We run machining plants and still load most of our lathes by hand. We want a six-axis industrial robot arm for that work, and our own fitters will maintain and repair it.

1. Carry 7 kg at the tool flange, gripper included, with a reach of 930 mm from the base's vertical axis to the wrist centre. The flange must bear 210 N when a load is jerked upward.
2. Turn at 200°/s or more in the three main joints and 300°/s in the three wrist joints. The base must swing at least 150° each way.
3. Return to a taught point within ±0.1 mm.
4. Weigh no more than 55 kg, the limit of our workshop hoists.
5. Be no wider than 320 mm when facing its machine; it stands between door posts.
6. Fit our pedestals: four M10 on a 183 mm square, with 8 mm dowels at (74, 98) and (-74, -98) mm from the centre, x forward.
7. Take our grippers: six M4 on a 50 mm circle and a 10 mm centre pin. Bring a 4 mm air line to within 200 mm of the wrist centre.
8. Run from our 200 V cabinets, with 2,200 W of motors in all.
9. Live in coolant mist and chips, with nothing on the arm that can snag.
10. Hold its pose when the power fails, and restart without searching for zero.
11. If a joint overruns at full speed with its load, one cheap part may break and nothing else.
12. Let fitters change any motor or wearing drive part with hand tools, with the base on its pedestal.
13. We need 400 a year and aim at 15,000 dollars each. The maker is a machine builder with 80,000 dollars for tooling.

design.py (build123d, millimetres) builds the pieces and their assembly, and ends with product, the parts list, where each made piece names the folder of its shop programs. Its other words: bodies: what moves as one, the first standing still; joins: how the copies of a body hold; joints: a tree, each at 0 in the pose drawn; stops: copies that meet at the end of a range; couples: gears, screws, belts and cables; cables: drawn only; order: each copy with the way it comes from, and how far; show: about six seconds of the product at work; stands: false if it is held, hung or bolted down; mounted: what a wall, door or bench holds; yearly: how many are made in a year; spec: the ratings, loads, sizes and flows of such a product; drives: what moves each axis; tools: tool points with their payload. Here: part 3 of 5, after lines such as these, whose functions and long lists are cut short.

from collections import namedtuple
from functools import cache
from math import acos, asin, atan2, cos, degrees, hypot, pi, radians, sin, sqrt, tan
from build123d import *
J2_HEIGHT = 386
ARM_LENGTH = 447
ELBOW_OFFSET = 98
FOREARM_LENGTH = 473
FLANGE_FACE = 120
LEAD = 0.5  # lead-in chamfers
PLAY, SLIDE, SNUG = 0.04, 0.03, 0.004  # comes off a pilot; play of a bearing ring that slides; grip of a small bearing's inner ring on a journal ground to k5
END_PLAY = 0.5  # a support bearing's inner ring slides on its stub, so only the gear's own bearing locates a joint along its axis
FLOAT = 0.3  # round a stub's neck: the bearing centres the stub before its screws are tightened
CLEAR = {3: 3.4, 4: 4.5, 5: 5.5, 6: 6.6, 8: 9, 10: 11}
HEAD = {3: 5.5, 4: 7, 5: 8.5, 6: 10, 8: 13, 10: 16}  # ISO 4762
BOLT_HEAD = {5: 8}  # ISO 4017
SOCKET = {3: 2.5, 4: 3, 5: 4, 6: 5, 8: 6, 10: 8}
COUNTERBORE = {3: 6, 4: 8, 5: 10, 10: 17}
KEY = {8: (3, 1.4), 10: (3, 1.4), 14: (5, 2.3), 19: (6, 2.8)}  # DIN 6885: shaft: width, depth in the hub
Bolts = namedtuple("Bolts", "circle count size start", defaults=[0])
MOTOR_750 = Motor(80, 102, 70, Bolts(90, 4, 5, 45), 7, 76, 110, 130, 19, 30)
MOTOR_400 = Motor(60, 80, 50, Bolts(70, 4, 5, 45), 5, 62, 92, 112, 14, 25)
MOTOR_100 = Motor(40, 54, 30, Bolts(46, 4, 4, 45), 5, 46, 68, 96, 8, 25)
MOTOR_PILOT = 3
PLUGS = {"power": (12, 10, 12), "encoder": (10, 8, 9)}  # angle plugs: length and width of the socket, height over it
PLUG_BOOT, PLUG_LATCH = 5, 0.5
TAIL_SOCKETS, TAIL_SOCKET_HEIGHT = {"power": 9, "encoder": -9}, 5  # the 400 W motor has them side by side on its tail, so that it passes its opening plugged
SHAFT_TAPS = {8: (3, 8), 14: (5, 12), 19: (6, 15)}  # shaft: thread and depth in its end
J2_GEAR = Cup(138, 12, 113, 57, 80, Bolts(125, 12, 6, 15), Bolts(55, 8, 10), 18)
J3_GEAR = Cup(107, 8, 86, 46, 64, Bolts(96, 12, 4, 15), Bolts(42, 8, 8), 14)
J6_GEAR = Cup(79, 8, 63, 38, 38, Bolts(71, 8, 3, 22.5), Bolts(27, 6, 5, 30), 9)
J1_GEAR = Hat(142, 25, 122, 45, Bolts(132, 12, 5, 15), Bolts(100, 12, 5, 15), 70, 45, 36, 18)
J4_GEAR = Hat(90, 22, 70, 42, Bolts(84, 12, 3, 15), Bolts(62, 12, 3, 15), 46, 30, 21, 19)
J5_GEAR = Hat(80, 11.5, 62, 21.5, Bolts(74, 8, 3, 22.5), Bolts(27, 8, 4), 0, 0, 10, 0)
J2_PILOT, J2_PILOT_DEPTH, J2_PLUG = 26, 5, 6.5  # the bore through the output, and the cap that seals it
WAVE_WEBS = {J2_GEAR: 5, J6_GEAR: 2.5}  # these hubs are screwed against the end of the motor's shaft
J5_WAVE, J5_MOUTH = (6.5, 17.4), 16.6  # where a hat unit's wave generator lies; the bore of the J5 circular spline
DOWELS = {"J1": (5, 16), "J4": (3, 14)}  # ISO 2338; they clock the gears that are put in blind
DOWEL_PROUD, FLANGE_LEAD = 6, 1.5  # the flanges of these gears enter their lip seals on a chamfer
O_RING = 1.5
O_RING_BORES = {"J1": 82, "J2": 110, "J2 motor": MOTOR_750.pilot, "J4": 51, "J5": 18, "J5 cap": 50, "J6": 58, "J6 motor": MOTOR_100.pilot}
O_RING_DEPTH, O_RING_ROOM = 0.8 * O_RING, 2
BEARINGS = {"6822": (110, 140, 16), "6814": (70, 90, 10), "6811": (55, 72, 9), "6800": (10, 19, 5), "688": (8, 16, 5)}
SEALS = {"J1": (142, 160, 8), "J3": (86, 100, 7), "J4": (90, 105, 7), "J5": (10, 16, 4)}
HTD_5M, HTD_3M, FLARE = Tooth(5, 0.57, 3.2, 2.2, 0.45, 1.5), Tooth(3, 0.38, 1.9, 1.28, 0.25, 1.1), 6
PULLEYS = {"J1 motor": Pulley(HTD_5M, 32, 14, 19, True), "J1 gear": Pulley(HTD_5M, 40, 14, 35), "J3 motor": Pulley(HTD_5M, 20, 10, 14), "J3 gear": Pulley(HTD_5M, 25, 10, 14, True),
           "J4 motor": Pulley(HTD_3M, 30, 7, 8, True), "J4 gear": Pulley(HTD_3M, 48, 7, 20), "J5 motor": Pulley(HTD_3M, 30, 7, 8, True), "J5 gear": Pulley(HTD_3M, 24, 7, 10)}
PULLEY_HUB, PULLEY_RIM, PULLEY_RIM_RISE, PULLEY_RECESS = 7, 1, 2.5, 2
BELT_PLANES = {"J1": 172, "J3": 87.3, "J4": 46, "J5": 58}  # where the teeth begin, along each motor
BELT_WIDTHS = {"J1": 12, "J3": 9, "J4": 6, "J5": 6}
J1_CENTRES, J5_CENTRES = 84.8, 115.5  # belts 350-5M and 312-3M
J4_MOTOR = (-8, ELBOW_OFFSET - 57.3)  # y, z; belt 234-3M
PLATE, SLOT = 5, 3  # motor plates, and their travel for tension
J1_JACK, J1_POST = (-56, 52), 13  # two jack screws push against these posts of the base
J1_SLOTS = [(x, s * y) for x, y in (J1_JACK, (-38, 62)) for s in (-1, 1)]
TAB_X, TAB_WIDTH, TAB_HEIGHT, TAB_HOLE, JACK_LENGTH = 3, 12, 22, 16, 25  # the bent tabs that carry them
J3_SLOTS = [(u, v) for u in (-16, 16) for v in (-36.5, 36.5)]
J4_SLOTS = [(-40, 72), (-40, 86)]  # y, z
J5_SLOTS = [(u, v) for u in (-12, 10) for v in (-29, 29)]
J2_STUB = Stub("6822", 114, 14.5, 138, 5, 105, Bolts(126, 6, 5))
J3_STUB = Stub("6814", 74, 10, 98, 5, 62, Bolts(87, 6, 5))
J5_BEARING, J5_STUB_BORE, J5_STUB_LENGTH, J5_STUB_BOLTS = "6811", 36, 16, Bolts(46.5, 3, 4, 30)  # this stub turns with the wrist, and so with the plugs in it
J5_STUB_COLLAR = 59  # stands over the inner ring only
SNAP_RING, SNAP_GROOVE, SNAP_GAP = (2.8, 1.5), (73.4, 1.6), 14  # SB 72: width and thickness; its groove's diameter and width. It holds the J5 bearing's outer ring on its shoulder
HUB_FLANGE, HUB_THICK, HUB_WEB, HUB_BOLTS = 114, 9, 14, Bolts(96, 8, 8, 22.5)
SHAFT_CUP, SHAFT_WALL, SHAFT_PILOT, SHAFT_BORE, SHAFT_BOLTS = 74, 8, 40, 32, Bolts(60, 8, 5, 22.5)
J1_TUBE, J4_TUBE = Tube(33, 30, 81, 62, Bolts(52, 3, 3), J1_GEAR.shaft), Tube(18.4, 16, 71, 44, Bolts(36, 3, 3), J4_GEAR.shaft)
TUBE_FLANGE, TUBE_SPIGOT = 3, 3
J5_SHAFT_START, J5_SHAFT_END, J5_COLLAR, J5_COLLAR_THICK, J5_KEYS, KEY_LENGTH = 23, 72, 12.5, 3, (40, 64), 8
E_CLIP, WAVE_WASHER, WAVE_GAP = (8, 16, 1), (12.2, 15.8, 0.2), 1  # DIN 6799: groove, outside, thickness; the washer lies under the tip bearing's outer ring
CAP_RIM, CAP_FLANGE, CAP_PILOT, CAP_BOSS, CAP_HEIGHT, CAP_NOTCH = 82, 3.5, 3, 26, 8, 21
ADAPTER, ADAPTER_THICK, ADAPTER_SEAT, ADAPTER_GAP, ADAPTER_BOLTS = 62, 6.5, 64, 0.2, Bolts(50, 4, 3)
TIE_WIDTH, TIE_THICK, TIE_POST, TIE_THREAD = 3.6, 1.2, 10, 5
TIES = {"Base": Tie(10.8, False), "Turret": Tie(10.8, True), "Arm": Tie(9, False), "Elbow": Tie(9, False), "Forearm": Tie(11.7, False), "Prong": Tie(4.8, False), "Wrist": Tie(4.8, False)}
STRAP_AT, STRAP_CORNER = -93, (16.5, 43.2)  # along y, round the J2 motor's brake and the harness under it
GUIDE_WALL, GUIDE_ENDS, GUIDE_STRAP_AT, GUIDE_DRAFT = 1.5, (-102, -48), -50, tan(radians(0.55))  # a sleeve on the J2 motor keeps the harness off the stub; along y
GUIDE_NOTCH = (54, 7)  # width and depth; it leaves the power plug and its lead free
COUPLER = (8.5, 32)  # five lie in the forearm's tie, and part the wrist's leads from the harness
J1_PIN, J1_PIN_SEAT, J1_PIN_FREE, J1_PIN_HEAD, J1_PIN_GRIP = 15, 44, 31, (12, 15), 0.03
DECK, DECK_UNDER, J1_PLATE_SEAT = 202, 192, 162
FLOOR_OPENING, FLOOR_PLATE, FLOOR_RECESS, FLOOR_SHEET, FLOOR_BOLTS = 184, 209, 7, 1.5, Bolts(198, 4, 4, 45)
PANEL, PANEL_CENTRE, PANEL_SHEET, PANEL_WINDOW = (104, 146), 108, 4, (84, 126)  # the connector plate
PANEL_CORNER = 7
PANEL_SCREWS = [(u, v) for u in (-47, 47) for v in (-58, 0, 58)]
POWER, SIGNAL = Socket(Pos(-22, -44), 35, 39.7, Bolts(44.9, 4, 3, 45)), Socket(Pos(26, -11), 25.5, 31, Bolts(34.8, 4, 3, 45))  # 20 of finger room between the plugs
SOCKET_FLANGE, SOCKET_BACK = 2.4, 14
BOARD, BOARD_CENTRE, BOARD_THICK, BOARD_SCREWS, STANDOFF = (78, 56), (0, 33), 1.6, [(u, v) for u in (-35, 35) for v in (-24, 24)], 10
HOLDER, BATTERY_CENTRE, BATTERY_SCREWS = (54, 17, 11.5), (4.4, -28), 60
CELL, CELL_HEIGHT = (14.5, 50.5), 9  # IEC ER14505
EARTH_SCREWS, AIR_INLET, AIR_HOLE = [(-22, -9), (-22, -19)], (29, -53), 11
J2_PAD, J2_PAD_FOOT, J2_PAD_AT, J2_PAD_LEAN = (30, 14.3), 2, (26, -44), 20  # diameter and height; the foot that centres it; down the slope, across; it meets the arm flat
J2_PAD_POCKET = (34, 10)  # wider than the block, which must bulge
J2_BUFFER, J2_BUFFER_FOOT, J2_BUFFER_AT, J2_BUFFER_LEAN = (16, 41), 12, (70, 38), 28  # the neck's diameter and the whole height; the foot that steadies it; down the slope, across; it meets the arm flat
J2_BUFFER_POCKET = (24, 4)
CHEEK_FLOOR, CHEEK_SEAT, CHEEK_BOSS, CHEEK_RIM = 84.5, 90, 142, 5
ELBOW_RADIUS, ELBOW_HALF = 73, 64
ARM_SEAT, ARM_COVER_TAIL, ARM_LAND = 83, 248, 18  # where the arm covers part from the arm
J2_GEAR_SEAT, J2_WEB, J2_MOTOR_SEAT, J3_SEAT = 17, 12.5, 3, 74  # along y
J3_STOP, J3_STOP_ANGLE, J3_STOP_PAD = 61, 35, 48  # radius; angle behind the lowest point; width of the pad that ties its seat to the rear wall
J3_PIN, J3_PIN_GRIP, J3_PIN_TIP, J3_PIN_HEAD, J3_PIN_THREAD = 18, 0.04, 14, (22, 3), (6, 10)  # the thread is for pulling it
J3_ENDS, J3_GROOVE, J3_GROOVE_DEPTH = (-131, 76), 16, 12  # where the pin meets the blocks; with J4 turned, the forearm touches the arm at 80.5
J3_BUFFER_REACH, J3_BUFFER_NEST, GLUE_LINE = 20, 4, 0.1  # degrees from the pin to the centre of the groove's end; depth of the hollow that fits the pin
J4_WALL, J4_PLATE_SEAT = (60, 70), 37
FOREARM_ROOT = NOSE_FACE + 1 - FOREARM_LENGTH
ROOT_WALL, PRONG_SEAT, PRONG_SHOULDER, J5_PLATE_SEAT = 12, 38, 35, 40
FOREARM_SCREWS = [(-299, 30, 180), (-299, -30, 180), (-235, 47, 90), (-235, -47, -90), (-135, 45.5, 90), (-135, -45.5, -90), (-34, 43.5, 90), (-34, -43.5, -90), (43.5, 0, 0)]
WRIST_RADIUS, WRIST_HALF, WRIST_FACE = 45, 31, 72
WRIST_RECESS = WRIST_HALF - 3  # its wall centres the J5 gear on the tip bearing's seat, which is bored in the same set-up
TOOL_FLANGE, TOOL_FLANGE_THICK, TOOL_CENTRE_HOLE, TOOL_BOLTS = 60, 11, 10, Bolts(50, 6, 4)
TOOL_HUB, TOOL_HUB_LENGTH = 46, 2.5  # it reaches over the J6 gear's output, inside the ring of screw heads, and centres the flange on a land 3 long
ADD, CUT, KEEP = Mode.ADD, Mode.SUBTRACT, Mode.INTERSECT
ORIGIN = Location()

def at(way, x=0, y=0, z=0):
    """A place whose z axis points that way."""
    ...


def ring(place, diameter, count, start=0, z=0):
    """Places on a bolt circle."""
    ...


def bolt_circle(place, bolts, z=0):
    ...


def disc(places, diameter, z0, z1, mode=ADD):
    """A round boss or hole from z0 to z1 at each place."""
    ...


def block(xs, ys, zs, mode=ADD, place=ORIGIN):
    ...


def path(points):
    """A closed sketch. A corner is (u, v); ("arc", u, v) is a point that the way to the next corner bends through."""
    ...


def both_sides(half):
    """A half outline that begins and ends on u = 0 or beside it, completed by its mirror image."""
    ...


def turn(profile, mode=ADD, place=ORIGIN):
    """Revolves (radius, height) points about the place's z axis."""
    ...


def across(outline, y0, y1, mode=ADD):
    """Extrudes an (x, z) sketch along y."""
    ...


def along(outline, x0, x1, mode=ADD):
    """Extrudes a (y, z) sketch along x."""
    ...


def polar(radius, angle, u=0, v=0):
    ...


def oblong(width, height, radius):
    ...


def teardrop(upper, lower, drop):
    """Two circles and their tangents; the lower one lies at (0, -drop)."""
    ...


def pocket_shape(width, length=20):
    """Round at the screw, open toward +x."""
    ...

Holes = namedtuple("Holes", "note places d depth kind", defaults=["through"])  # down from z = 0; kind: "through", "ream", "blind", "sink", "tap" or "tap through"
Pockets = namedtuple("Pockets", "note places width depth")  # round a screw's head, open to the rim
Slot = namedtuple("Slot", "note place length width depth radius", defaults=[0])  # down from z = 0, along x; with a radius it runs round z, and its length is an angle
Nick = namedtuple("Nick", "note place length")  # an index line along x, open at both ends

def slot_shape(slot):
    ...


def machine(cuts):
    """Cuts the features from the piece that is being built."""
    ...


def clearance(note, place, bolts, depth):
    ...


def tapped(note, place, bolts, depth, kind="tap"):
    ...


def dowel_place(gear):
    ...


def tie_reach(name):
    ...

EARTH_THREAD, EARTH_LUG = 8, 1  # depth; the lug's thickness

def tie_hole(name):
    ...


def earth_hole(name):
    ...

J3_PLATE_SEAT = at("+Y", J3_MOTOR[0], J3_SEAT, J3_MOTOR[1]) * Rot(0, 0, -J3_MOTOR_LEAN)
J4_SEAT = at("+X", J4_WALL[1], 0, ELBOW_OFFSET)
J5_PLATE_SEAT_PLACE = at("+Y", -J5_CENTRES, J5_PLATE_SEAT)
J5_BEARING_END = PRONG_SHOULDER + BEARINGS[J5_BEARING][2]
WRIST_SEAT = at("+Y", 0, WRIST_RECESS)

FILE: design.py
# ================================================================ turned pieces, but for the tool flange
def chamfered(points, corners, size=LEAD):
    """A profile with the corners of these numbers broken."""
    out = []
    for k, p in enumerate(points):
        toward = lambda q: tuple(a + (b - a) * size / hypot(q[0] - p[0], q[1] - p[1]) for a, b in zip(p, q))
        out += [toward(points[k - 1]), toward(points[(k + 1) % len(points)])] if k in corners else [p]
    return out


def turned(profile, cuts=()):
    with BuildPart() as piece:
        turn(profile)
        machine(cuts)
    return piece.part


def stub_profile(stub):
    """z = 0 is the flange's seat; the journal points to -z."""
    journal, _, width = BEARINGS[stub.bearing]
    shoulder = END_PLAY - stub.neck_length
    tip, neck, bore = -stub.neck_length - width, (stub.neck - FLOAT) / 2, stub.bore / 2
    return chamfered([(bore, tip), ((journal - SLIDE) / 2, tip), ((journal - SLIDE) / 2, shoulder), (neck, shoulder), (neck, 0), (stub.flange / 2, 0),
                      (stub.flange / 2, stub.flange_thick), (bore, stub.flange_thick)], (0, 1, 3, 6, 7))


def stub_cuts(stub):
    return [clearance("flange screws", Pos(0, 0, stub.flange_thick), stub.bolts, stub.flange_thick)]


def make_j2_stub():
    return turned(stub_profile(J2_STUB), stub_cuts(J2_STUB))


def make_j3_stub():
    return turned(stub_profile(J3_STUB), stub_cuts(J3_STUB))


def annulus(inner, outer, z0, z1):
    return [(inner / 2, z0), (outer / 2, z0), (outer / 2, z1), (inner / 2, z1)]


J5_STUB_SEAT = at("-Y", 0, -WRIST_HALF)
J5_JOURNAL, J5_JOURNAL_END = (BEARINGS[J5_BEARING][0] - SLIDE) / 2, J5_BEARING_END + END_PLAY - WRIST_HALF
J5_STUB_PROFILE = chamfered([(J5_STUB_BORE / 2, 0), (J5_JOURNAL, 0), (J5_JOURNAL, J5_JOURNAL_END), (J5_STUB_COLLAR / 2, J5_JOURNAL_END), (J5_STUB_COLLAR / 2, J5_STUB_LENGTH),
                             (J5_STUB_BORE / 2, J5_STUB_LENGTH)], (0, 1, 4, 5))
J5_STUB_CUTS = [clearance("wrist screws", Pos(0, 0, J5_STUB_LENGTH), J5_STUB_BOLTS, J5_STUB_LENGTH),
                *[cut._replace(places=[J5_STUB_SEAT.inverse() * p for p in cut.places]) for cut in (tie_hole("Wrist"), earth_hole("Wrist"))]]


def make_j5_stub():
    return turned(J5_STUB_PROFILE, J5_STUB_CUTS)


HUB_NECK = CHEEK_SEAT - J2_GEAR_SEAT - J2_GEAR.length
HUB_PROFILE = chamfered([(0, -HUB_NECK - 4), ((J2_PILOT - PLAY) / 2, -HUB_NECK - 4), ((J2_PILOT - PLAY) / 2, -HUB_NECK), ((J2_GEAR.boss - PLAY) / 2, -HUB_NECK), ((J2_GEAR.boss - PLAY) / 2, 0),
                         (HUB_FLANGE / 2, 0), (HUB_FLANGE / 2, HUB_THICK), (0, HUB_THICK)], (1, 3, 6))
HUB_CUTS = [Holes("heads of the gear screws", bolt_circle(ORIGIN, J2_GEAR.out_bolts, HUB_THICK), COUNTERBORE[10], HUB_THICK + HUB_NECK - HUB_WEB, "sink"),
            clearance("gear screws", Pos(0, 0, HUB_WEB - HUB_NECK), J2_GEAR.out_bolts, HUB_WEB), clearance("flange screws", Pos(0, 0, HUB_THICK), HUB_BOLTS, HUB_THICK)]


def make_j2_hub():
    return turned(HUB_PROFILE, HUB_CUTS)


SHAFT_LENGTH = FOREARM_ROOT + FOREARM_LENGTH - J4_WALL[1] - J4_GEAR.length
SHAFT_PROFILE = chamfered([(SHAFT_BORE / 2, -3), ((SHAFT_PILOT - PLAY) / 2, -3), ((SHAFT_PILOT - PLAY) / 2, 0), (J4_GEAR.outer / 2, 0), (J4_GEAR.outer / 2, SHAFT_LENGTH),
                           (SHAFT_CUP / 2, SHAFT_LENGTH), (SHAFT_CUP / 2, SHAFT_WALL), (SHAFT_BORE / 2, SHAFT_WALL)], (0, 1, 3, 4, 5, 7))
SHAFT_CUTS = [clearance("forearm screws", Pos(0, 0, SHAFT_WALL), SHAFT_BOLTS, SHAFT_WALL), tapped("gear screws", Pos(0, 0, SHAFT_LENGTH), J4_GEAR.flange_bolts, 9)]


def make_j4_shaft():
    return turned(SHAFT_PROFILE, SHAFT_CUTS)


def tube_profile(tube):
    """Its spigot centres it in the flexspline, and so in the input shaft that spins round it."""
    spigot = (tube.spigot - PLAY) / 2
    return chamfered([(tube.bore / 2, -tube.length), (tube.outer / 2, -tube.length), (tube.outer / 2, -TUBE_SPIGOT), (spigot, -TUBE_SPIGOT), (spigot, 0), (tube.flange / 2, 0), (tube.flange / 2, TUBE_FLANGE),
                      (tube.bore / 2, TUBE_FLANGE)], (0, 3, 7))


def tube_cuts(tube):
    return [clearance("screws", Pos(0, 0, TUBE_FLANGE), tube.bolts, TUBE_FLANGE)]


def make_j1_cable_tube():
    return turned(tube_profile(J1_TUBE), tube_cuts(J1_TUBE))


def make_j4_cable_tube():
    return turned(tube_profile(J4_TUBE), tube_cuts(J4_TUBE))


def j1_pin_profile(stock=0):
    """z = 0 is the floor of its slot; the shank is ground."""
    shank, head, top = (J1_PIN + J1_PIN_GRIP) / 2 + stock, J1_PIN_HEAD[0] / 2, J1_PIN_FREE + J1_PIN_HEAD[1]
    return chamfered([(0, -J1_PIN_SEAT), (shank - stock - 1, -J1_PIN_SEAT), (shank, stock + 1 - J1_PIN_SEAT), (shank, J1_PIN_FREE), (head, J1_PIN_FREE), (head, top), (0, top)], (5,), 1)


def make_j1_stop_pin():
    return turned(j1_pin_profile())


def stop_block_profile(diameter, height, foot, pocket):
    """Its foot is glued into the pocket."""
    rim = pocket / 2 - GLUE_LINE
    return chamfered([(0, 0), (rim, 0), (rim, foot), (diameter / 2, foot), (diameter / 2, height), (0, height)], (1, 4))


J2_PAD_PROFILE = stop_block_profile(*J2_PAD, J2_PAD_FOOT, J2_PAD_POCKET[0])
J2_BUFFER_PROFILE = stop_block_profile(*J2_BUFFER, J2_BUFFER_FOOT, J2_BUFFER_POCKET[0])


def make_j2_front_buffer():
    return turned(J2_PAD_PROFILE)


def make_j2_rear_buffer():
    return turned(J2_BUFFER_PROFILE)


J3_PIN_STEP, J3_PIN_END = ELBOW_HALF + 1.5 - ARM_SEAT, ELBOW_HALF - J3_GROOVE_DEPTH + 1 - ARM_SEAT


def j3_pin_profile(stock=0):
    """z = 0 is the seat of its head; the body is ground."""
    body, tip, (head, high) = (J3_PIN + J3_PIN_GRIP) / 2 + stock, J3_PIN_TIP / 2, J3_PIN_HEAD
    return chamfered([(0, J3_PIN_END), (tip, J3_PIN_END), (tip, J3_PIN_STEP), (body - stock - LEAD, J3_PIN_STEP), (body, J3_PIN_STEP + stock + LEAD), (body, 0),
                      (head / 2, 0), (head / 2, high), (0, high)], (1, 7))


J3_PIN_CUTS = [Holes("thread for a puller", [Pos(0, 0, J3_PIN_HEAD[1])], *J3_PIN_THREAD, "tap")]


def make_j3_stop_pin():
    return turned(j3_pin_profile(), J3_PIN_CUTS)


@cache
def make_j3_buffer():
    """Round J3, from the groove's end on +x to the pin; the other end's is the same piece, turned over."""
    pin = Rot(0, 0, J3_BUFFER_REACH) * Pos(J3_STOP, 0)
    with BuildPart() as buffer:
        extrude(slot_shape(Slot("", ORIGIN, J3_BUFFER_REACH, J3_GROOVE - 2 * GLUE_LINE, 0, J3_STOP)), J3_GROOVE_DEPTH, dir=(0, 0, 1))
        disc(pin, J3_PIN_TIP, 0, J3_GROOVE_DEPTH, CUT)
        block((-J3_GROOVE, J3_GROOVE), (J3_BUFFER_NEST - J3_PIN_TIP / 2, J3_GROOVE), (0, J3_GROOVE_DEPTH), CUT, pin)
    return buffer.part


J5_TOP = WRIST_RECESS + J5_GEAR.length
J5_SHAFT = J5_GEAR.bore
TIP_JOURNAL, CAP_JOURNAL, J5_HUB_SEAT = (BEARINGS["688"][0] + SNUG) / 2, (BEARINGS["6800"][0] + SNUG) / 2, (J5_SHAFT - PLAY) / 2
CLIP_FACE, COLLAR_FACE = WRIST_RECESS + J5_WAVE[0], WRIST_RECESS + J5_WAVE[1]  # the wave generator lies between them
CAP_JOURNAL_START = COLLAR_FACE + J5_COLLAR_THICK
CAP_JOURNAL_END = CAP_JOURNAL_START + BEARINGS["6800"][2]
CLIP_GROOVE = (E_CLIP[0] / 2, CLIP_FACE - E_CLIP[2] - 0.05, CLIP_FACE)
KEYSEAT_FLOOR = J5_SHAFT / 2 - 1.8


def input_shaft_profile(stock=0):
    """The land under the lip seal is hardened; it is ground in one holding with the journals and the hubs' seats."""
    tip, seat, cap = [radius + stock for radius in (TIP_JOURNAL, J5_HUB_SEAT, CAP_JOURNAL)]
    return chamfered([(0, J5_SHAFT_START), (tip, J5_SHAFT_START), (tip, WRIST_RECESS), (seat, WRIST_RECESS), (seat, COLLAR_FACE), (J5_COLLAR / 2, COLLAR_FACE), (J5_COLLAR / 2, CAP_JOURNAL_START),
                      (cap, CAP_JOURNAL_START), (cap, CAP_JOURNAL_END), (seat, CAP_JOURNAL_END + LEAD), (seat, J5_SHAFT_END), (0, J5_SHAFT_END)], (1, 3, 10), 0.3 + stock)


def key_shape(width, length):
    """Round-ended, along z, centred on z = 0."""
    a = (length - width) / 2
    return path([(width / 2, -a), (width / 2, a), ("arc", 0, length / 2), (-width / 2, a), (-width / 2, -a), ("arc", 0, -length / 2)])


def make_j5_input_shaft():
    with BuildPart() as shaft:
        turn(input_shaft_profile())
        turn(annulus(E_CLIP[0], J5_COLLAR, *CLIP_GROOVE[1:]), CUT)
        for z in J5_KEYS:
            across(Pos(0, z) * key_shape(KEY[J5_SHAFT][0], KEY_LENGTH), KEYSEAT_FLOOR, J5_SHAFT, CUT)
    return shaft.part


CAP_BORE, CAP_HOLE, CAP_SHOULDER = BEARINGS["6800"][1] + SLIDE, SEALS["J5"][1], CAP_JOURNAL_END - J5_TOP
CAP_SPIGOT = (2 * round(0.29 * J5_GEAR.outer) - 2 - PLAY) / 2  # in the mouth of the flexspline
BEARING_CAP_PROFILE = chamfered([(CAP_BORE / 2, -CAP_PILOT), (CAP_SPIGOT, -CAP_PILOT), (CAP_SPIGOT, 0), (J5_GEAR.outer / 2 - 0.5, 0), (J5_GEAR.outer / 2 - 0.5, 0.5), (CAP_RIM / 2, 0.5), (CAP_RIM / 2, CAP_FLANGE),
                                 (CAP_BOSS / 2, CAP_FLANGE), (CAP_BOSS / 2, CAP_HEIGHT), (CAP_HOLE / 2, CAP_HEIGHT), (CAP_HOLE / 2, CAP_SHOULDER), (CAP_BORE / 2, CAP_SHOULDER)], (0, 1, 9))
BEARING_CAP_CUTS = [clearance("screws", Pos(0, 0, CAP_FLANGE), J5_GEAR.flange_bolts, CAP_FLANGE),
                    Pockets("notch for the cover's front boss", [Pos(FOREARM_SCREWS[-1][0], 0, -0.5)], CAP_NOTCH, CAP_FLANGE + 1)]


def make_j5_bearing_cap():
    return turned(BEARING_CAP_PROFILE, BEARING_CAP_CUTS)


ADAPTER_STEP = ADAPTER_THICK + ADAPTER_GAP - O_RING_DEPTH  # one O-ring lies on it against the gear, another round the motor's pilot
ADAPTER_PROFILE = chamfered([(MOTOR_100.pilot / 2, O_RING_DEPTH), (MOTOR_100.pilot / 2 + O_RING_ROOM, O_RING_DEPTH), (MOTOR_100.pilot / 2 + O_RING_ROOM, 0), ((ADAPTER - PLAY) / 2, 0), ((ADAPTER - PLAY) / 2, ADAPTER_STEP),
                             (O_RING_BORES["J6"] / 2, ADAPTER_STEP), (O_RING_BORES["J6"] / 2, ADAPTER_THICK), (MOTOR_100.pilot / 2, ADAPTER_THICK)], (0, 3), 0.3)
ADAPTER_HEADS = ADAPTER_THICK - 3.2
ADAPTER_CUTS = [Holes("screw heads", bolt_circle(ORIGIN, ADAPTER_BOLTS, ADAPTER_THICK), COUNTERBORE[3], ADAPTER_THICK - ADAPTER_HEADS, "sink"),
                clearance("screws", Pos(0, 0, ADAPTER_HEADS), ADAPTER_BOLTS, ADAPTER_HEADS), tapped("motor screws", Pos(0, 0, ADAPTER_THICK), MOTOR_100.bolts, ADAPTER_THICK, "tap through")]


def make_j6_adapter():
    return turned(ADAPTER_PROFILE, ADAPTER_CUTS)


TOOL_RECESS = WRIST_FACE + J6_GEAR.length - FLANGE_FACE + TOOL_FLANGE_THICK
TOOL_HEADS = TOOL_FLANGE_THICK - 6
TOOL_FLANGE_PROFILE = chamfered([(TOOL_CENTRE_HOLE / 2, TOOL_RECESS), (J6_GEAR.boss / 2, TOOL_RECESS), (J6_GEAR.boss / 2, -TOOL_HUB_LENGTH), (TOOL_HUB / 2, -TOOL_HUB_LENGTH), (TOOL_HUB / 2, 0),
                                 (TOOL_FLANGE / 2, 0), (TOOL_FLANGE / 2, TOOL_FLANGE_THICK), (TOOL_CENTRE_HOLE / 2, TOOL_FLANGE_THICK)], (2, 3, 5, 6))
TOOL_FLANGE_CUTS = [Holes("screw heads", bolt_circle(ORIGIN, J6_GEAR.out_bolts, TOOL_FLANGE_THICK), COUNTERBORE[5], TOOL_FLANGE_THICK - TOOL_HEADS, "sink"),
                    clearance("gear screws", Pos(0, 0, TOOL_HEADS), J6_GEAR.out_bolts, TOOL_HEADS), tapped("tool screws", Pos(0, 0, TOOL_FLANGE_THICK), TOOL_BOLTS, TOOL_FLANGE_THICK, "tap through"),
                    Nick("J6 index line", Pos(-TOOL_FLANGE / 2 - 1, 0, TOOL_FLANGE_THICK), (TOOL_FLANGE - TOOL_BOLTS.circle) / 2 + 1)]


def make_tool_flange():
    return turned(TOOL_FLANGE_PROFILE, TOOL_FLANGE_CUTS)


# ================================================================ pulleys
HOLLOW_INPUTS = {"J1 gear": J1_GEAR, "J4 gear": J4_GEAR}


def tip_radius(pulley):
    return round(pulley.teeth * pulley.tooth.pitch / pi / 2 - pulley.tooth.pitch_line, 2)


def set_screw_size(pulley):
    """Thread and length; the hub is as thick as the screw is long."""
    return (3, 5) if pulley.bore <= 10 else (4, 6)


def input_bolts(gear):
    return Bolts((gear.shaft + gear.bore) / 2, 4, 3, 45)


def set_screw_place(pulley):
    return at("+X", pulley.bore / 2 + set_screw_size(pulley)[1], 0, -pulley.width - PULLEY_RIM * pulley.flanged - PULLEY_HUB / 2)

def groove_flank(pulley, offset=0):
    """Half a groove on +x, from its floor: the round bottom, a flaring flank, the round tip. With an offset, the path of a cutter of that radius."""
    tooth, outside = pulley.tooth, tip_radius(pulley)
    floor, bottom = tooth.groove / 2, outside - tooth.depth + tooth.groove / 2
    u, v = polar(floor + tooth.tip, 90 + FLARE, bottom)
    ahead = u * cos(radians(FLARE)) + v * sin(radians(FLARE))
    centre = polar(sqrt(ahead ** 2 - u ** 2 - v ** 2 + (outside - tooth.tip) ** 2) - ahead, FLARE, u, v)
    out, tip = degrees(atan2(centre[1], centre[0])), tooth.tip + offset
    return [("arc", bottom - floor + offset, 0), polar(floor - offset, 90 + FLARE, bottom), polar(tip, FLARE - 90, *centre), ("arc", *polar(tip, (FLARE - 90 + out) / 2, *centre)), polar(tip, out, *centre)]


def toothed_outline(pulley):
    flank, pitch = groove_flank(pulley), 360 / pulley.teeth
    tooth = [*[(*p[:-1], -p[-1]) for p in flank[:0:-1]], *flank, ("arc", *polar(tip_radius(pulley), pitch / 2))]
    return path([(*p[:-2], *polar(hypot(*p[-2:]), degrees(atan2(p[-1], p[-2])) + k * pitch)) for k in range(pulley.teeth) for p in tooth])


def hollow_pulley_profile(name):
    """The blank, from z = 0 down; its recess sits on the gear's input shaft."""
    pulley, shaft = PULLEYS[name], HOLLOW_INPUTS[name].shaft / 2
    bore, recess = pulley.bore / 2, PULLEY_RECESS - pulley.width
    return chamfered([(bore, recess), (shaft, recess), (shaft, -pulley.width), (tip_radius(pulley), -pulley.width), (tip_radius(pulley), 0), (bore, 0)], (2,), 0.3)


def hollow_pulley_cuts(name):
    return [clearance("screws", ORIGIN, input_bolts(HOLLOW_INPUTS[name]), PULLEYS[name].width - PULLEY_RECESS)]


def hollow_pulley(name):
    pulley = PULLEYS[name]
    with BuildPart() as wheel:
        extrude(toothed_outline(pulley), pulley.width, dir=(0, 0, -1))
        turn([(r + (r == tip_radius(pulley)), z) for r, z in hollow_pulley_profile(name)], KEEP)
        machine(hollow_pulley_cuts(name))
    return wheel.part


def make_j1_gear_pulley():
    return hollow_pulley("J1 gear")


def make_j4_gear_pulley():
    return hollow_pulley("J4 gear")


def keyway(shaft, z0, z1):
    width, depth = KEY[shaft]
    block((-width / 2, width / 2), (0, shaft / 2 + depth), (z0, z1), CUT)


@cache
def make_stock_pulley(pulley):
    """Bought with bore, keyway and tapped hole. The teeth run from z = 0 down; the hub lies below them."""
    size, wall = set_screw_size(pulley)
    rim = PULLEY_RIM * pulley.flanged
    with BuildPart() as wheel:
        extrude(toothed_outline(pulley), pulley.width, dir=(0, 0, -1))
        if pulley.flanged:
            disc([Pos(0, 0, z) for z in (0, -pulley.width - rim)], 2 * (tip_radius(pulley) + PULLEY_RIM_RISE), 0, rim)
        disc(ORIGIN, pulley.bore + 2 * wall, -pulley.width - rim - PULLEY_HUB, -pulley.width - rim)
        disc(ORIGIN, pulley.bore, -30, 2, CUT)
        keyway(pulley.bore, -30, 2)
        disc(set_screw_place(pulley), size, -wall - 2, 1, CUT)
    return wheel.part


# ================================================================ plates
# Motor plates: origin on the motor's axis and face. Outline corners are (x, y, radius).
Plate = namedtuple("Plate", "motor corners slots slot_angle screw")
J4_PLATE_SLOTS = [(J4_MOTOR[1] - z, y - J4_MOTOR[0]) for y, z in J4_SLOTS]
TAB_ROOT = TAB_X + 2 * PLATE  # the bend's inner radius is one thickness
JACK_HOLES = [at("-X", TAB_X, side * J1_JACK[1], TAB_HOLE) for side in (-1, 1)]


def j1_plate_corners(tab_end):
    inner, outer = J1_JACK[1] - TAB_WIDTH / 2, J1_JACK[1] + TAB_WIDTH / 2
    half = [(41, 40, 5), (56, 56, 4), (56, 70, 4), (36, 70, 5), (20, outer + 2.5, 3), (TAB_ROOT + 3, outer, 2), (tab_end, outer, 0), (tab_end, inner, 0), (TAB_ROOT + 6, inner, 2), (TAB_ROOT + 6, 41, 2), (-41, 41, 5)]
    return [*half, *[(x, -y, radius) for x, y, radius in reversed(half)]]


MOTOR_PLATES = {
    "J1": Plate(MOTOR_750, j1_plate_corners(TAB_ROOT), [(x + J1_CENTRES, y) for x, y in J1_SLOTS], 0, 5),
    "J3": Plate(MOTOR_400, [(-30, -26, 4), (-21, -45, 4), (21, -45, 4), (30, -26, 4), (30, 26, 4), (21, 45, 4), (-21, 45, 4), (-30, 26, 4)], J3_SLOTS, 90, 4),
    "J4": Plate(MOTOR_100, [(21, 21, 3), (-21, 21, 3), (-21, -21, 3), (-30, -26.5, 4), (-54.5, -26.5, 4), (-54.5, -39.5, 4), (-16, -39.5, 4), (6, -21, 4), (21, -21, 3)], J4_PLATE_SLOTS, 0, 4),
    "J5": Plate(MOTOR_100, [(-21, -35, 4), (21, -35, 4), (21, 35, 4), (-21, 35, 4)], J5_SLOTS, 0, 4)}


def rounded_outline(corners):
    points = []
    for k, (x, y, radius) in enumerate(corners):
        here = Vector(x, y)
        a, b = [(Vector(*corners[j % len(corners)][:2]) - here).normalized() for j in (k - 1, k + 1)]
        half = radians(a.get_angle(b)) / 2
        middle = here + (a + b).normalized() * radius * (1 / sin(half) - 1)
        start, end = here + a * (radius / tan(half)), here + b * (radius / tan(half))
        points += [(start.X, start.Y), ("arc", middle.X, middle.Y), (end.X, end.Y)] if radius else [(x, y)]
    return path(points)


def motor_plate_cuts(name):
    return [tapped("motor", Pos(0, 0, PLATE), MOTOR_PLATES[name].motor.bolts, PLATE, "tap through")]


def make_motor_plate(name, corners=None):
    plate = MOTOR_PLATES[name]
    width = CLEAR[plate.screw]
    with BuildPart() as sheet:
        extrude(rounded_outline(corners or plate.corners), PLATE, dir=(0, 0, 1))
        disc(ORIGIN, plate.motor.pilot + 0.5, -1, PLATE + 1, CUT)
        extrude([Pos(x, y) * Rot(0, 0, plate.slot_angle + 90) * key_shape(width, width + SLOT) for x, y in plate.slots], PLATE, dir=(0, 0, 1), mode=CUT)
        machine(motor_plate_cuts(name))
    return sheet.part


JACK_CUTS = [Holes("jack screws", JACK_HOLES, 4, PLATE, "tap through")]


def make_j1_motor_plate():
    centre = (TAB_ROOT, 2 * PLATE)
    tab = path([(TAB_ROOT, 0), ("arc", *polar(2 * PLATE, 225, *centre)), (TAB_X, 2 * PLATE), (TAB_X, TAB_HEIGHT), (TAB_X + PLATE, TAB_HEIGHT), (TAB_X + PLATE, 2 * PLATE), ("arc", *polar(PLATE, 225, *centre)), (TAB_ROOT, PLATE)])
    with BuildPart() as sheet:
        add(make_motor_plate("J1"))
        for y in (-J1_JACK[1], J1_JACK[1]):
            across(tab, y - TAB_WIDTH / 2, y + TAB_WIDTH / 2)
        machine(JACK_CUTS)
    return sheet.part


def make_j3_motor_plate():
    return make_motor_plate("J3")


def make_j4_motor_plate():
    return make_motor_plate("J4")


def make_j5_motor_plate():
    return make_motor_plate("J5")


def make_bottom_plate():
    with BuildPart() as sheet:
        disc(ORIGIN, FLOOR_PLATE, 0, FLOOR_SHEET)
        disc(bolt_circle(ORIGIN, FLOOR_BOLTS), CLEAR[4], 0, FLOOR_SHEET, CUT)
    return sheet.part


STANDOFF_ACROSS = 4.2
PANEL_TOP = Pos(0, 0, PANEL_SHEET)
BOARD_PLACES = [Pos(BOARD_CENTRE[0] + u, BOARD_CENTRE[1] + v) for u, v in BOARD_SCREWS]
BATTERY_PLACES = ring(Pos(*BATTERY_CENTRE), BATTERY_SCREWS, 2, 90)
SOCKET_PLACES = [p for socket in (POWER, SIGNAL) for p in bolt_circle(socket.place, socket.bolts)]
PANEL_CUTS = [Holes("standoffs", [PANEL_TOP * p for p in BOARD_PLACES], 3.2, PANEL_SHEET), Holes("sockets and battery", [PANEL_TOP * p for p in SOCKET_PLACES + BATTERY_PLACES], 3, PANEL_SHEET, "tap through"),
              Holes("earth", [PANEL_TOP * Pos(u, v) for u, v in EARTH_SCREWS], 4, PANEL_SHEET, "tap through"), Holes("screws", [PANEL_TOP * Pos(u, v) for u, v in PANEL_SCREWS], CLEAR[4], PANEL_SHEET)]


def make_connector_plate():
    with BuildPart() as sheet:
        extrude(oblong(*PANEL, PANEL_CORNER), PANEL_SHEET, dir=(0, 0, 1))
        for socket in (POWER, SIGNAL):
            disc(socket.place, socket.hole, 0, PANEL_SHEET, CUT)
        disc(Pos(*AIR_INLET), AIR_HOLE, 0, PANEL_SHEET, CUT)
        machine(PANEL_CUTS)
    return sheet.part


# ================================================================ harness guide, in the J2 motor's frame
GUIDE_MOUTH, GUIDE_TIP = [y - J2_MOTOR_SEAT for y in GUIDE_ENDS]


def guide_radius(z):
    return MOTOR_750.corner / 2 + (GUIDE_TIP - z) * GUIDE_DRAFT


def guide_windows():
    half = MOTOR_750.side / 2
    square = path(both_sides([(half, -half), (half, half)]))
    extrude(Pos(0, 0, -MOTOR_750.stator) * square, MOTOR_750.stator, dir=(0, 0, 1), taper=-degrees(GUIDE_DRAFT), mode=CUT)


def guide_notch(mode):
    half, depth = GUIDE_NOTCH[0] / 2, GUIDE_NOTCH[1]
    along(path(both_sides([(half + 2, GUIDE_MOUTH), (half, GUIDE_MOUTH + depth)])), 0, MOTOR_750.corner, mode)


def make_j2_harness_guide():
    """A sleeve over the motor's tail, wide enough to pass the motor's screws. Four tongues reach along the flats of the stator, and a strap clamps them on these."""
    mouth, tip = guide_radius(GUIDE_MOUTH), guide_radius(GUIDE_TIP)
    with BuildPart() as guide:
        turn(chamfered([(mouth - GUIDE_WALL, GUIDE_MOUTH), (mouth, GUIDE_MOUTH), (tip, GUIDE_TIP), (tip - GUIDE_WALL, GUIDE_TIP)], (0, 1), 0.4))
        guide_windows()
        guide_notch(CUT)
    return guide.part


# ================================================================ encoder board
BOARD_HOLE, BOARD_CORNER = 3.2, 2
ENCODER_PLUGS = [(21, v) for v in (-19, -11.4, -3.8, 3.8, 11.4, 19)]  # J1 to J6
SIGNAL_PLUG, BATTERY_PLUG, PLUG_HEIGHT = (-24, 5), (-24, -18), 8


def make_encoder_board():
    with BuildPart() as board:
        extrude(oblong(*BOARD, BOARD_CORNER), BOARD_THICK, dir=(0, 0, 1))
        disc([Pos(u, v) for u, v in BOARD_SCREWS], BOARD_HOLE, 0, BOARD_THICK, CUT)
    return board.part


# ================================================================ bought parts, to their outer sizes, but for the J6 gear
@cache
def make_screw(size, length):
    head = HEAD[size] / 2
    with BuildPart() as screw:
        turn([(0, -length), (size / 2 - 0.4, -length), (size / 2, 0.4 - length), (size / 2, 0), (head, 0), (head, 0.9 * size), (0.9 * head, size), (0, size)])
        extrude(Pos(0, 0, size) * path([polar(SOCKET[size] / sqrt(3), 60 * k) for k in range(6)]), 0.55 * size, dir=(0, 0, -1), mode=CUT)
    return screw.part


@cache
def make_set_screw(size, length):
    with BuildPart() as screw:
        turn([(0, -length), (size * 0.32, -length), (size / 2, size * 0.18 - length), (size / 2, 0), (0, 0)])
        extrude(path([polar(size / 2 / sqrt(3), 60 * k) for k in range(6)]), 2, dir=(0, 0, -1), mode=CUT)
    return screw.part


@cache
def make_washer(inner, outer, thick):
    return turned(annulus(inner, outer, 0, thick))


@cache
def make_hexagon_bolt(size, length):
    with BuildPart() as bolt:
        extrude(hexagon(BOLT_HEAD[size]), 0.7 * size, dir=(0, 0, 1))
        turn([(0, -length), (size / 2 - 0.6, -length), (size / 2, 0.6 - length), (size / 2, 0), (0, 0)])
    return bolt.part


def make_dowel(size, length):
    return turned(chamfered(annulus(0, size, 0, length), (1, 2), size / 10))


def make_e_clip():
    groove, outside, thick = E_CLIP
    with BuildPart() as clip:
        turn(annulus(groove, outside, 0, thick))
        block((0, outside), (-0.42 * groove, 0.42 * groove), (0, thick), CUT)
    return clip.part


def make_snap_ring():
    (width, thick), outside = SNAP_RING, SNAP_GROOVE[0]
    with BuildPart() as clip:
        turn(annulus(outside - 2 * width, outside, 0, thick))
        block((-outside, 0), (-SNAP_GAP / 2, SNAP_GAP / 2), (0, thick), CUT)
    return clip.part


def make_wave_washer():
    """Four waves; drawn 0.1 into each face that it presses on."""
    inner, outer, thick = WAVE_WASHER
    step, low, high = (inner + outer) / 8, -0.1, WAVE_GAP + 0.1 - thick
    crests = [[((k - 0.5) * step, (low + high) / 2), ("arc", k * step, low if k % 2 else high)] for k in range(-2, 3)]
    under = [*[p for crest in crests for p in crest], (2.5 * step, (low + high) / 2)]
    with BuildPart() as washer:
        across(path([*under, *[(*p[:-1], p[-1] + thick) for p in reversed(under)]]), -outer, outer)
        turn(annulus(inner, outer, -1, 2), KEEP)
    return washer.part


def make_sealing_cap():
    """Drawn as fitted."""
    return turned([(0, J2_PLUG - 2), (J2_PILOT / 2 - 2, J2_PLUG - 2), (J2_PILOT / 2 - 2, 0), (J2_PILOT / 2, 0), (J2_PILOT / 2, J2_PLUG), (0, J2_PLUG)])


def make_buffer(diameter, height, bore=0):
    return turned(chamfered(annulus(bore, diameter, 0, height), (2,)))


@cache
def make_standoff():
    return turned(annulus(3, STANDOFF_ACROSS, 0, STANDOFF))


@cache
def make_key():
    width = KEY[J5_SHAFT][0]
    with BuildPart() as key:
        across(key_shape(width, KEY_LENGTH), 0, width)
    return key.part


def make_bearing_ring(name, outer):
    """The inner ring carries the balls, which run in the outer ring's groove."""
    bore, outside, width = BEARINGS[name]
    split, ball = (2 * bore + outside) / 6, (outside - bore) / 9
    race = lambda gap: [(split + gap, 0), (split + gap, width / 2 - ball - gap), ("arc", split + ball + gap, width / 2), (split + gap, width / 2 + ball + gap), (split + gap, width)]
    return turned([*race(0.05), (outside / 2, width), (outside / 2, 0)] if outer else [*race(0), (bore / 2, width), (bore / 2, 0)])


def make_lip_seal(name):
    shaft, bore, width = SEALS[name]
    r, outer, wall = shaft / 2, bore / 2, min(1.5, (bore - shaft) / 8)
    return turned([(outer, 0), (outer, width), (r + wall, width), (r, 2.5), (r, 1.5), (r + wall, 1), (r + 2 * wall, width - wall), (outer - wall, width - wall), (outer - wall, 0)])


def make_o_ring(name):
    with BuildPart() as seal:
        Torus((O_RING_BORES[name] + O_RING) / 2, O_RING / 2)
    return seal.part


def o_ring_groove(name, place=ORIGIN):
    """The ring is stretched over its inner wall, and so stays in it face down."""
    turn(annulus(O_RING_BORES[name] + 0.1, O_RING_BORES[name] + 2 * O_RING_ROOM + 0.1, -1, O_RING_DEPTH), CUT, place)


def make_belt(joint, centres):
    """The gear's pulley lies at the origin, the motor's on +x; drawn without its teeth."""
    gear, motor = PULLEYS[joint + " gear"], PULLEYS[joint + " motor"]
    loop = lambda grow: Rot(0, 0, 90) * teardrop(tip_radius(gear) + grow, tip_radius(motor) + grow, centres)
    with BuildPart() as belt:
        extrude(Pos(0, 0, (gear.width - BELT_WIDTHS[joint]) / 2) * loop(gear.tooth.back), BELT_WIDTHS[joint], dir=(0, 0, 1))
        extrude(loop(0.02), gear.width, dir=(0, 0, 1), mode=CUT)
    return belt.part


# Servo motors: the face is z = 0, the shaft points to +z, the leads leave on the side of +x.
def motor_socket(motor, kind):
    """z points out of its face, x the way that an angle plug's lead leaves."""
    if motor is MOTOR_400:
        return at("-Z", 0, TAIL_SOCKETS[kind], -motor.length - TAIL_SOCKET_HEIGHT)
    return at("+X", motor.side / 2, 0, (5 if kind == "power" else -5) - motor.brake) * Rot(0, 0, -90)


def socket_block(motor, kind):
    """With a notch in each end for the plug's latches."""
    (length, width, _), place = PLUGS[kind], motor_socket(motor, kind)
    block((-length / 2, length / 2), (-width / 2, width / 2), (-TAIL_SOCKET_HEIGHT if motor is MOTOR_400 else -motor.side / 2, 0), place=place)
    for side in (-1, 1):
        block((side * (length / 2 - PLUG_LATCH), side * length / 2), (-2, 2), (-4, -2.5), CUT, place)


@cache
def make_motor_plug(kind):
    """z = 0 is the socket's face. Its contacts and key aren't drawn"""
    length, width, height = PLUGS[kind]
    end = length / 2
    latch = [(end, 0), (end, -2.5), (end - PLUG_LATCH, -2.5), (end, -4), (end + 1, -4), (end + 1, 0)]
    with BuildPart() as plug:
        block((-end - 1, end + 1), (-width / 2, width / 2), (0, height))
        disc(at("+X", z=height / 2), width - 2, 0, end + PLUG_BOOT)
        for side in (-1, 1):
            across(path([(side * x, z) for x, z in latch]), -1.9, 1.9)
    return plug.part


@cache
def make_motor_stator(motor):
    size = motor.bolts.size
    with BuildPart() as stator:
        block((-motor.side / 2, motor.side / 2), (-motor.side / 2, motor.side / 2), (-motor.stator, 0))
        disc(ORIGIN, motor.corner, -motor.stator, 0, KEEP)
        extrude([p * pocket_shape(HEAD[size] + 1.5) for p in bolt_circle(ORIGIN, motor.bolts, -motor.flange)], motor.stator, dir=(0, 0, -1), mode=CUT)
        disc(ORIGIN, motor.pilot - PLAY, 0, MOTOR_PILOT)
        disc(bolt_circle(ORIGIN, motor.bolts), CLEAR[size], -motor.flange, 0, CUT)
        disc(ORIGIN, 0.55 * motor.side, 6 - motor.stator, -8, CUT)
        disc(ORIGIN, motor.shaft + 0.1, -motor.stator, MOTOR_PILOT, CUT)
    return stator.part


@cache
def make_motor_rotor(motor):
    width, depth = KEY[motor.shaft]
    with BuildPart() as rotor:
        disc(ORIGIN, motor.shaft, 6 - motor.length, motor.shaft_length)
        disc(ORIGIN, 0.55 * motor.side - 1, 6.1 - motor.stator, -8.1)  # magnets
        disc(ORIGIN, 0.6 * motor.side, -motor.stator - 6, -motor.stator - 3)  # brake disc
        disc(ORIGIN, 0.5 * motor.side, -motor.brake - 7, -motor.brake - 6)  # code disc
        across(Pos(0, (motor.shaft_length + 7) / 2) * key_shape(width - PLAY, motor.shaft_length - 9), 0, motor.shaft / 2 + depth - 0.2)
        disc(ORIGIN, SHAFT_TAPS[motor.shaft][0], motor.shaft_length - SHAFT_TAPS[motor.shaft][1], motor.shaft_length, CUT)
    return rotor.part


@cache
def make_motor_brake(motor):
    with BuildPart() as brake:
        disc(ORIGIN, 0.82 * motor.side, -motor.brake, -motor.stator)
        if motor is not MOTOR_400:
            socket_block(motor, "power")
        disc(ORIGIN, 0.6 * motor.side + 1, -motor.stator - 6.2, -motor.stator - 2.8, CUT)
        disc(ORIGIN, motor.shaft + 1, -motor.brake, -motor.stator, CUT)
    return brake.part


@cache
def make_motor_encoder(motor):
    with BuildPart() as encoder:
        turn(chamfered(annulus(0, 0.76 * motor.side, -motor.length, -motor.brake), (1,), 3))
        for kind in PLUGS if motor is MOTOR_400 else ["encoder"]:
            socket_block(motor, kind)
        disc(ORIGIN, 0.5 * motor.side + 4, 3 - motor.length, -motor.brake, CUT)
    return encoder.part


# Strain wave units. Their teeth, crossed rollers and oil seals aren't drawn
def roller_race(radius, z, size):
    return [(radius, z - size), (radius + size, z), (radius, z + size)]


def cup_sizes(gear):
    """Radius and depth of the flexspline's cup."""
    return round(0.3 * gear.outer), round(0.55 * gear.length)


def make_cup_circular_spline(gear):
    """With the outer ring of the output bearing; z = 0 is the input face."""
    cup, deep = cup_sizes(gear)
    top, body = gear.length - (6 if gear is J6_GEAR else 3), gear.body / 2
    seams = [(body + 2.5, gear.flange), (body, gear.flange + 3), *[p for z in (19, 26.5) for p in ((body, z - 0.3), (body - 0.3, z), (body, z + 0.3))]] if gear is J6_GEAR else [(body, gear.flange)]
    outer = (gear.outer - PLAY) / 2
    with BuildPart() as spline:
        turn([(cup, 0), (outer, 0), (outer, gear.flange), *seams, (body - PLAY / 2, top - LEAD), (body - LEAD, top), *reversed([(gear.boss / 2 + 0.05, deep + 0.5), *roller_race(gear.boss / 2 + 0.05, (deep + top) / 2, 3), (gear.boss / 2 + 0.05, top)]), (cup, deep + 0.5)])
        disc(bolt_circle(ORIGIN, gear.case_bolts), CLEAR[gear.case_bolts.size], 0, gear.flange, CUT)
        if gear is J2_GEAR:
            o_ring_groove("J2")
        if gear is J3_GEAR:  # the cover that carries the input shaft
            turn([(10.05, -3.5), (20, -3.5), (22, -2), (cup + 6, -2), (cup + 6, 0), (cup, 0), (cup, 1), (10.05, 1)])
        if gear is J6_GEAR:
            turn(annulus(2 * cup, ADAPTER - PLAY, ADAPTER_SEAT + ADAPTER_THICK + ADAPTER_GAP - WRIST_FACE, 0))
            disc(bolt_circle(ORIGIN, gear.case_bolts), COUNTERBORE[3] - 0.2, gear.flange - 3.2, gear.flange + 4, CUT)
            disc(ring(ORIGIN, gear.case_bolts.circle, gear.case_bolts.count), 3, 0, gear.flange, CUT)
            disc([p for start in (-22.5, 0, 22.5) for p in ring(ORIGIN, gear.body - 6, 4, start + 22.5)], 5, top, top + 3)  # the unit's own screws
    return spline.part


def make_cup_flexspline(gear):
    """With the inner ring of the output bearing."""
    cup, deep = cup_sizes(gear)
    top, boss = gear.length - (6 if gear is J6_GEAR else 3), (gear.boss - PLAY) / 2
    with BuildPart() as spline:
        turn([(cup - 1, 2), (cup - 0.05, 2), (cup - 0.05, deep), (boss, deep), *roller_race(boss, (deep + top) / 2, 3), (boss, gear.length), (0, gear.length), (0, deep - 1), (cup - 1, deep - 1)])
        disc(bolt_circle(ORIGIN, gear.out_bolts), gear.out_bolts.size, gear.length - gear.out_depth, gear.length, CUT)
        if gear is J2_GEAR:
            disc(ORIGIN, J2_PILOT, deep - 1, gear.length, CUT)
        if gear is J6_GEAR:  # room for the end screw's head
            disc(ORIGIN, TOOL_CENTRE_HOLE, deep - 1, deep + 3, CUT)
    return spline.part


SHAFT_ENDS = {J2_GEAR: J2_MOTOR_SEAT + MOTOR_750.shaft_length - J2_GEAR_SEAT, J6_GEAR: ADAPTER_SEAT + MOTOR_100.shaft_length - WRIST_FACE}


def make_cup_wave_generator(gear, shaft):
    cup, deep = cup_sizes(gear)
    width, depth = KEY[shaft]
    top = SHAFT_ENDS[gear] + WAVE_WEBS[gear] if gear in WAVE_WEBS else deep - 1.2
    with BuildPart() as generator:
        turn([(0, 2), (cup - 1.05, 2), (cup - 1.05, deep / 2), (shaft / 2 + 5, deep / 2), (shaft / 2 + 5, top), (0, top)])
        if gear is J3_GEAR:
            start = J3_SEAT + gear.flange - BELT_PLANES["J3"] + PULLEY_RIM
            end = start - PULLEYS["J3 gear"].width - 2 * PULLEY_RIM - PULLEY_HUB
            disc(ORIGIN, 20, start, 2)
            disc(ORIGIN, shaft, end, start)
            across(Pos(0, (start + end) / 2) * key_shape(width - PLAY, start - end - 3), 0, shaft / 2 + depth - 0.2)
        else:
            turn([(0, 1), (shaft / 2 + 2, 1), (shaft / 2, 3), (shaft / 2, SHAFT_ENDS[gear]), (0, SHAFT_ENDS[gear])], CUT)
            keyway(shaft, 0, SHAFT_ENDS[gear])
            disc(ORIGIN, CLEAR[SHAFT_TAPS[shaft][0]], 0, top, CUT)
    return generator.part


def hat_sizes(gear):
    """Radius of the flexspline's tube, and the height at which the flange begins."""
    return round(0.29 * gear.outer), gear.length - gear.flange


def hat_race(gear, gap):
    _, low = hat_sizes(gear)
    radius, high = gear.body / 2 - 2 + gap, gear.length - gear.flange / 3 + gap
    return [(radius, low), *roller_race(radius, (low + high - gap) / 2, 2), (radius, high)]


def make_hat_circular_spline(gear):
    """With the inner ring of the output bearing; z = 0 is its face."""
    tube, low = hat_sizes(gear)
    race, body, hole = hat_race(gear, 0), (gear.body - PLAY) / 2, (gear.shaft + 0.1 if gear.shaft else J5_MOUTH) / 2
    pilot = [(hole, -3), ((gear.pilot - PLAY) / 2, -3), ((gear.pilot - PLAY) / 2, 0)] if gear.pilot else [(hole, 0)]
    with BuildPart() as spline:
        turn([*pilot, (body, 0), (body, low - 0.5), (race[0][0], low - 0.5), *race[1:], (tube, race[-1][1]), (tube, 5.5), (hole, 5.5)])
        disc(bolt_circle(ORIGIN, gear.face_bolts), gear.face_bolts.size, 0, face_depth(gear), CUT)
        joint = {J1_GEAR: "J1", J4_GEAR: "J4", J5_GEAR: "J5"}[gear]
        o_ring_groove(joint)
        if joint in DOWELS:
            disc(dowel_place(gear), DOWELS[joint][0] + 0.05, 0, DOWEL_PROUD + 1, CUT)
    return spline.part


def face_depth(gear):
    return 2 * gear.face_bolts.size + 1 if gear.pilot else 5.2


def make_hat_flexspline(gear):
    """With the outer ring of the output bearing."""
    tube, low = hat_sizes(gear)
    race, outer = hat_race(gear, 0.05), (gear.outer - PLAY) / 2
    high, hole = race[-1][1], gear.shaft / 2 if gear.shaft else tube - 1
    lid = [(hole, gear.length), (hole, high + 1), (tube - 1, high + 1)] if gear.shaft else [(hole, gear.length)]
    with BuildPart() as spline:
        turn([*race, (tube - 0.05, high), (tube - 0.05, 6), (tube - 1, 6), *reversed(lid), (outer, gear.length), (outer, low + FLANGE_LEAD), (outer - FLANGE_LEAD / 2, low)])
        disc(bolt_circle(ORIGIN, gear.flange_bolts), CLEAR[gear.flange_bolts.size], low, gear.length, CUT)
        if gear is J4_GEAR:
            turn(annulus(SHAFT_CUP - 8, SHAFT_CUP - PLAY, gear.length, gear.length + 2))
        if gear.shaft:
            disc(bolt_circle(ORIGIN, (J1_TUBE if gear is J1_GEAR else J4_TUBE).bolts), 3, gear.length - 5.5, gear.length, CUT)
        else:
            o_ring_groove("J5 cap", Pos(0, 0, gear.length) * Rot(0, 180, 0))
    return spline.part


def make_hat_wave_generator(gear):
    tube, _ = hat_sizes(gear)
    with BuildPart() as generator:
        turn(annulus(gear.bore, 2 * tube - 2.1, *J5_WAVE))
        if gear.shaft:
            turn(annulus(gear.bore, gear.shaft - PLAY, -gear.reach, gear.length - TUBE_SPIGOT - 1))
            disc(bolt_circle(ORIGIN, input_bolts(gear)), 3, -gear.reach, 9 - gear.reach, CUT)
        else:
            keyway(gear.bore, 0, gear.length)
    return generator.part


def make_panel_socket(size):
    """z = 0 bears on the plate; the plug comes from +z, and a key clocks it."""
    with BuildPart() as socket:
        extrude(oblong(size.flange, size.flange, 3), SOCKET_FLANGE, dir=(0, 0, 1))
        disc(ORIGIN, size.hole - 0.3, -SOCKET_BACK, 15)
        disc(ORIGIN, size.hole - 5, 4, 15, CUT)
        block((-1, 1), (size.hole / 2 - 4.5, size.hole / 2 - 2), (4, 15))
        disc(bolt_circle(ORIGIN, size.bolts), 3.2, 0, SOCKET_FLANGE, CUT)
    return socket.part


def hexagon(across_flats):
    return path([polar(across_flats / sqrt(3), 60 * k) for k in range(6)])


UNION_THREAD, UNION_BACK, UNION_NUT = 10, 18, 4


def make_air_union():
    """z = 0 bears on the outside of the plate."""
    with BuildPart() as union:
        extrude(hexagon(12), 4, dir=(0, 0, 1))
        disc(ORIGIN, 9, 4, 14)
        disc(ORIGIN, UNION_THREAD, -UNION_BACK, 0)
        disc(ORIGIN, 4, -UNION_BACK, 14, CUT)
    return union.part


def make_air_union_nut():
    with BuildPart() as nut:
        extrude(hexagon(12), UNION_NUT, dir=(0, 0, 1))
        disc(ORIGIN, UNION_THREAD, 0, UNION_NUT, CUT)
    return nut.part


def tie_loop(name):
    """The middle of a tie's loop; z runs along the cables."""
    radius, twisted = TIES[name]
    return Pos(tie_reach(name), 0, TIE_WIDTH / 2) if twisted else at("+Y", tie_reach(name), 0, radius + TIE_THICK)


def make_cable_tie(name):
    """Drawn shut and trimmed, without its lock."""
    radius = TIES[name].radius
    with BuildPart() as tie:
        disc(ORIGIN, 7, 0, TIE_THICK)
        block((0, tie_reach(name)), (-TIE_WIDTH / 2 + 0.1, TIE_WIDTH / 2 - 0.1), (0, TIE_THICK))
        disc(tie_loop(name), 2 * (radius + TIE_THICK) - 0.2, -TIE_WIDTH / 2, TIE_WIDTH / 2)
        disc(tie_loop(name), 2 * radius - 0.2, -TIE_WIDTH / 2, TIE_WIDTH / 2, CUT)
        disc(ORIGIN, 3.2, 0, TIE_THICK, CUT)
    return tie.part


def make_guide_strap():
    return make_washer(MOTOR_750.corner, MOTOR_750.corner + 2 * TIE_THICK, TIE_WIDTH)


@cache
def make_coupler(bore=0):
    """Plug and socket, mated."""
    diameter, length = COUPLER
    return turned(chamfered(annulus(bore, diameter, -length / 2, length / 2), (1, 2), 1))


def make_cable_strap():
    def loop(grow):
        radius, u, v = 0.41 * MOTOR_750.side + grow, STRAP_CORNER[0] + grow, STRAP_CORNER[1] + grow
        angle = degrees(acos(radius / hypot(u, v)) - atan2(v, u))
        return path([(u, -v), polar(radius, angle), ("arc", 0, radius), polar(radius, 180 - angle), (-u, -v)])

    with BuildPart() as strap:
        extrude(loop(TIE_THICK), TIE_WIDTH / 2, both=True)
        extrude(loop(0), TIE_WIDTH / 2, both=True, mode=CUT)
    return strap.part


CELL_PLACE = at("+X", -CELL[1] / 2, 0, CELL_HEIGHT)


def make_battery():
    return turned(chamfered(annulus(0, CELL[0], 0, CELL[1]), (1, 2)))

def make_battery_holder():
    length, width, height = HOLDER
    with BuildPart() as holder:
        extrude(oblong(BATTERY_SCREWS + 6, width, 3), 2, dir=(0, 0, 1))
        extrude(oblong(length, width, 2), height, dir=(0, 0, 1))
        disc(CELL_PLACE, CELL[0], 0, CELL[1], CUT)
        disc(ring(ORIGIN, BATTERY_SCREWS, 2), CLEAR[3], 0, 2, CUT)
    return holder.part


FITTING_HEIGHT = 14


def make_air_fitting():
    with BuildPart() as fitting:
        extrude(hexagon(8), 4, dir=(0, 0, 1))
        disc(ORIGIN, 8, 4, FITTING_HEIGHT)
        disc(ORIGIN, 5, -3, 0)
        disc(ORIGIN, 2.5, -3, 4, CUT)
        disc(ORIGIN, 4, 4, FITTING_HEIGHT, CUT)
    return fitting.part


@cache
def make_earth_lug():
    with BuildPart() as lug_:
        extrude(pocket_shape(8, 10), EARTH_LUG, dir=(0, 0, 1))
        disc(ORIGIN, 4.3, 0, EARTH_LUG, CUT)
    return lug_.part


SHOULDER = Pos(0, 0, J2_HEIGHT)
ELBOW = SHOULDER * Pos(0, 0, ARM_LENGTH)
WRIST = ELBOW * Pos(FOREARM_LENGTH, 0, ELBOW_OFFSET)
OVER = Rot(0, 180, 0)  # turns a piece end for end, and keeps its key on +y


def up(z):
    return Pos(0, 0, z)


GEARS = {"J1": up(DECK), "J2": SHOULDER * at("+Y", 0, J2_GEAR_SEAT), "J3": ELBOW * at("-Y", 0, J3_SEAT + J3_GEAR.flange), "J4": ELBOW * J4_SEAT, "J5": WRIST * WRIST_SEAT, "J6": WRIST * at("+X", WRIST_FACE)}
ADAPTER_PLACE = WRIST * at("+X", ADAPTER_SEAT)
PLATES = {"J1": Pos(-J1_CENTRES, 0, J1_PLATE_SEAT - PLATE), "J3": SHOULDER * J3_PLATE_SEAT, "J4": ELBOW * at("+X", J4_PLATE_SEAT - PLATE, *J4_MOTOR), "J5": WRIST * J5_PLATE_SEAT_PLACE}
MOTORS = {"J1": (MOTOR_750, PLATES["J1"] * Rot(0, 0, 180)), "J2": (MOTOR_750, SHOULDER * at("+Y", 0, J2_MOTOR_SEAT) * Rot(0, 0, -90)), "J3": (MOTOR_400, PLATES["J3"] * Rot(0, 0, 90)),
          "J4": (MOTOR_100, PLATES["J4"] * Rot(0, 0, 180)), "J5": (MOTOR_100, PLATES["J5"] * Rot(0, 0, 180)), "J6": (MOTOR_100, ADAPTER_PLACE * Rot(0, 0, -90))}
PLUGGED = ("J2", "J3")
MOTOR_SOCKETS = {(j, kind): place * motor_socket(motor, kind) for j, (motor, place) in MOTORS.items() for kind in PLUGS}
MOTOR_FACES = {"J1": J1_PLATE_SEAT - PLATE, "J3": J3_SEAT, "J4": J4_PLATE_SEAT - PLATE, "J5": J5_PLATE_SEAT}
MOTOR_PULLEYS = {j: MOTORS[j][1] * up(BELT_PLANES[j] - face + PULLEYS[j + " motor"].width) for j, face in MOTOR_FACES.items()}
J5_AXLE = WRIST * at("+Y")
GEAR_PULLEYS = {"J1": up(BELT_PLANES["J1"]) * OVER, "J3": ELBOW * at("-Y", 0, BELT_PLANES["J3"]), "J4": ELBOW * at("+X", BELT_PLANES["J4"], 0, ELBOW_OFFSET) * OVER, "J5": J5_AXLE * up(BELT_PLANES["J5"]) * OVER}
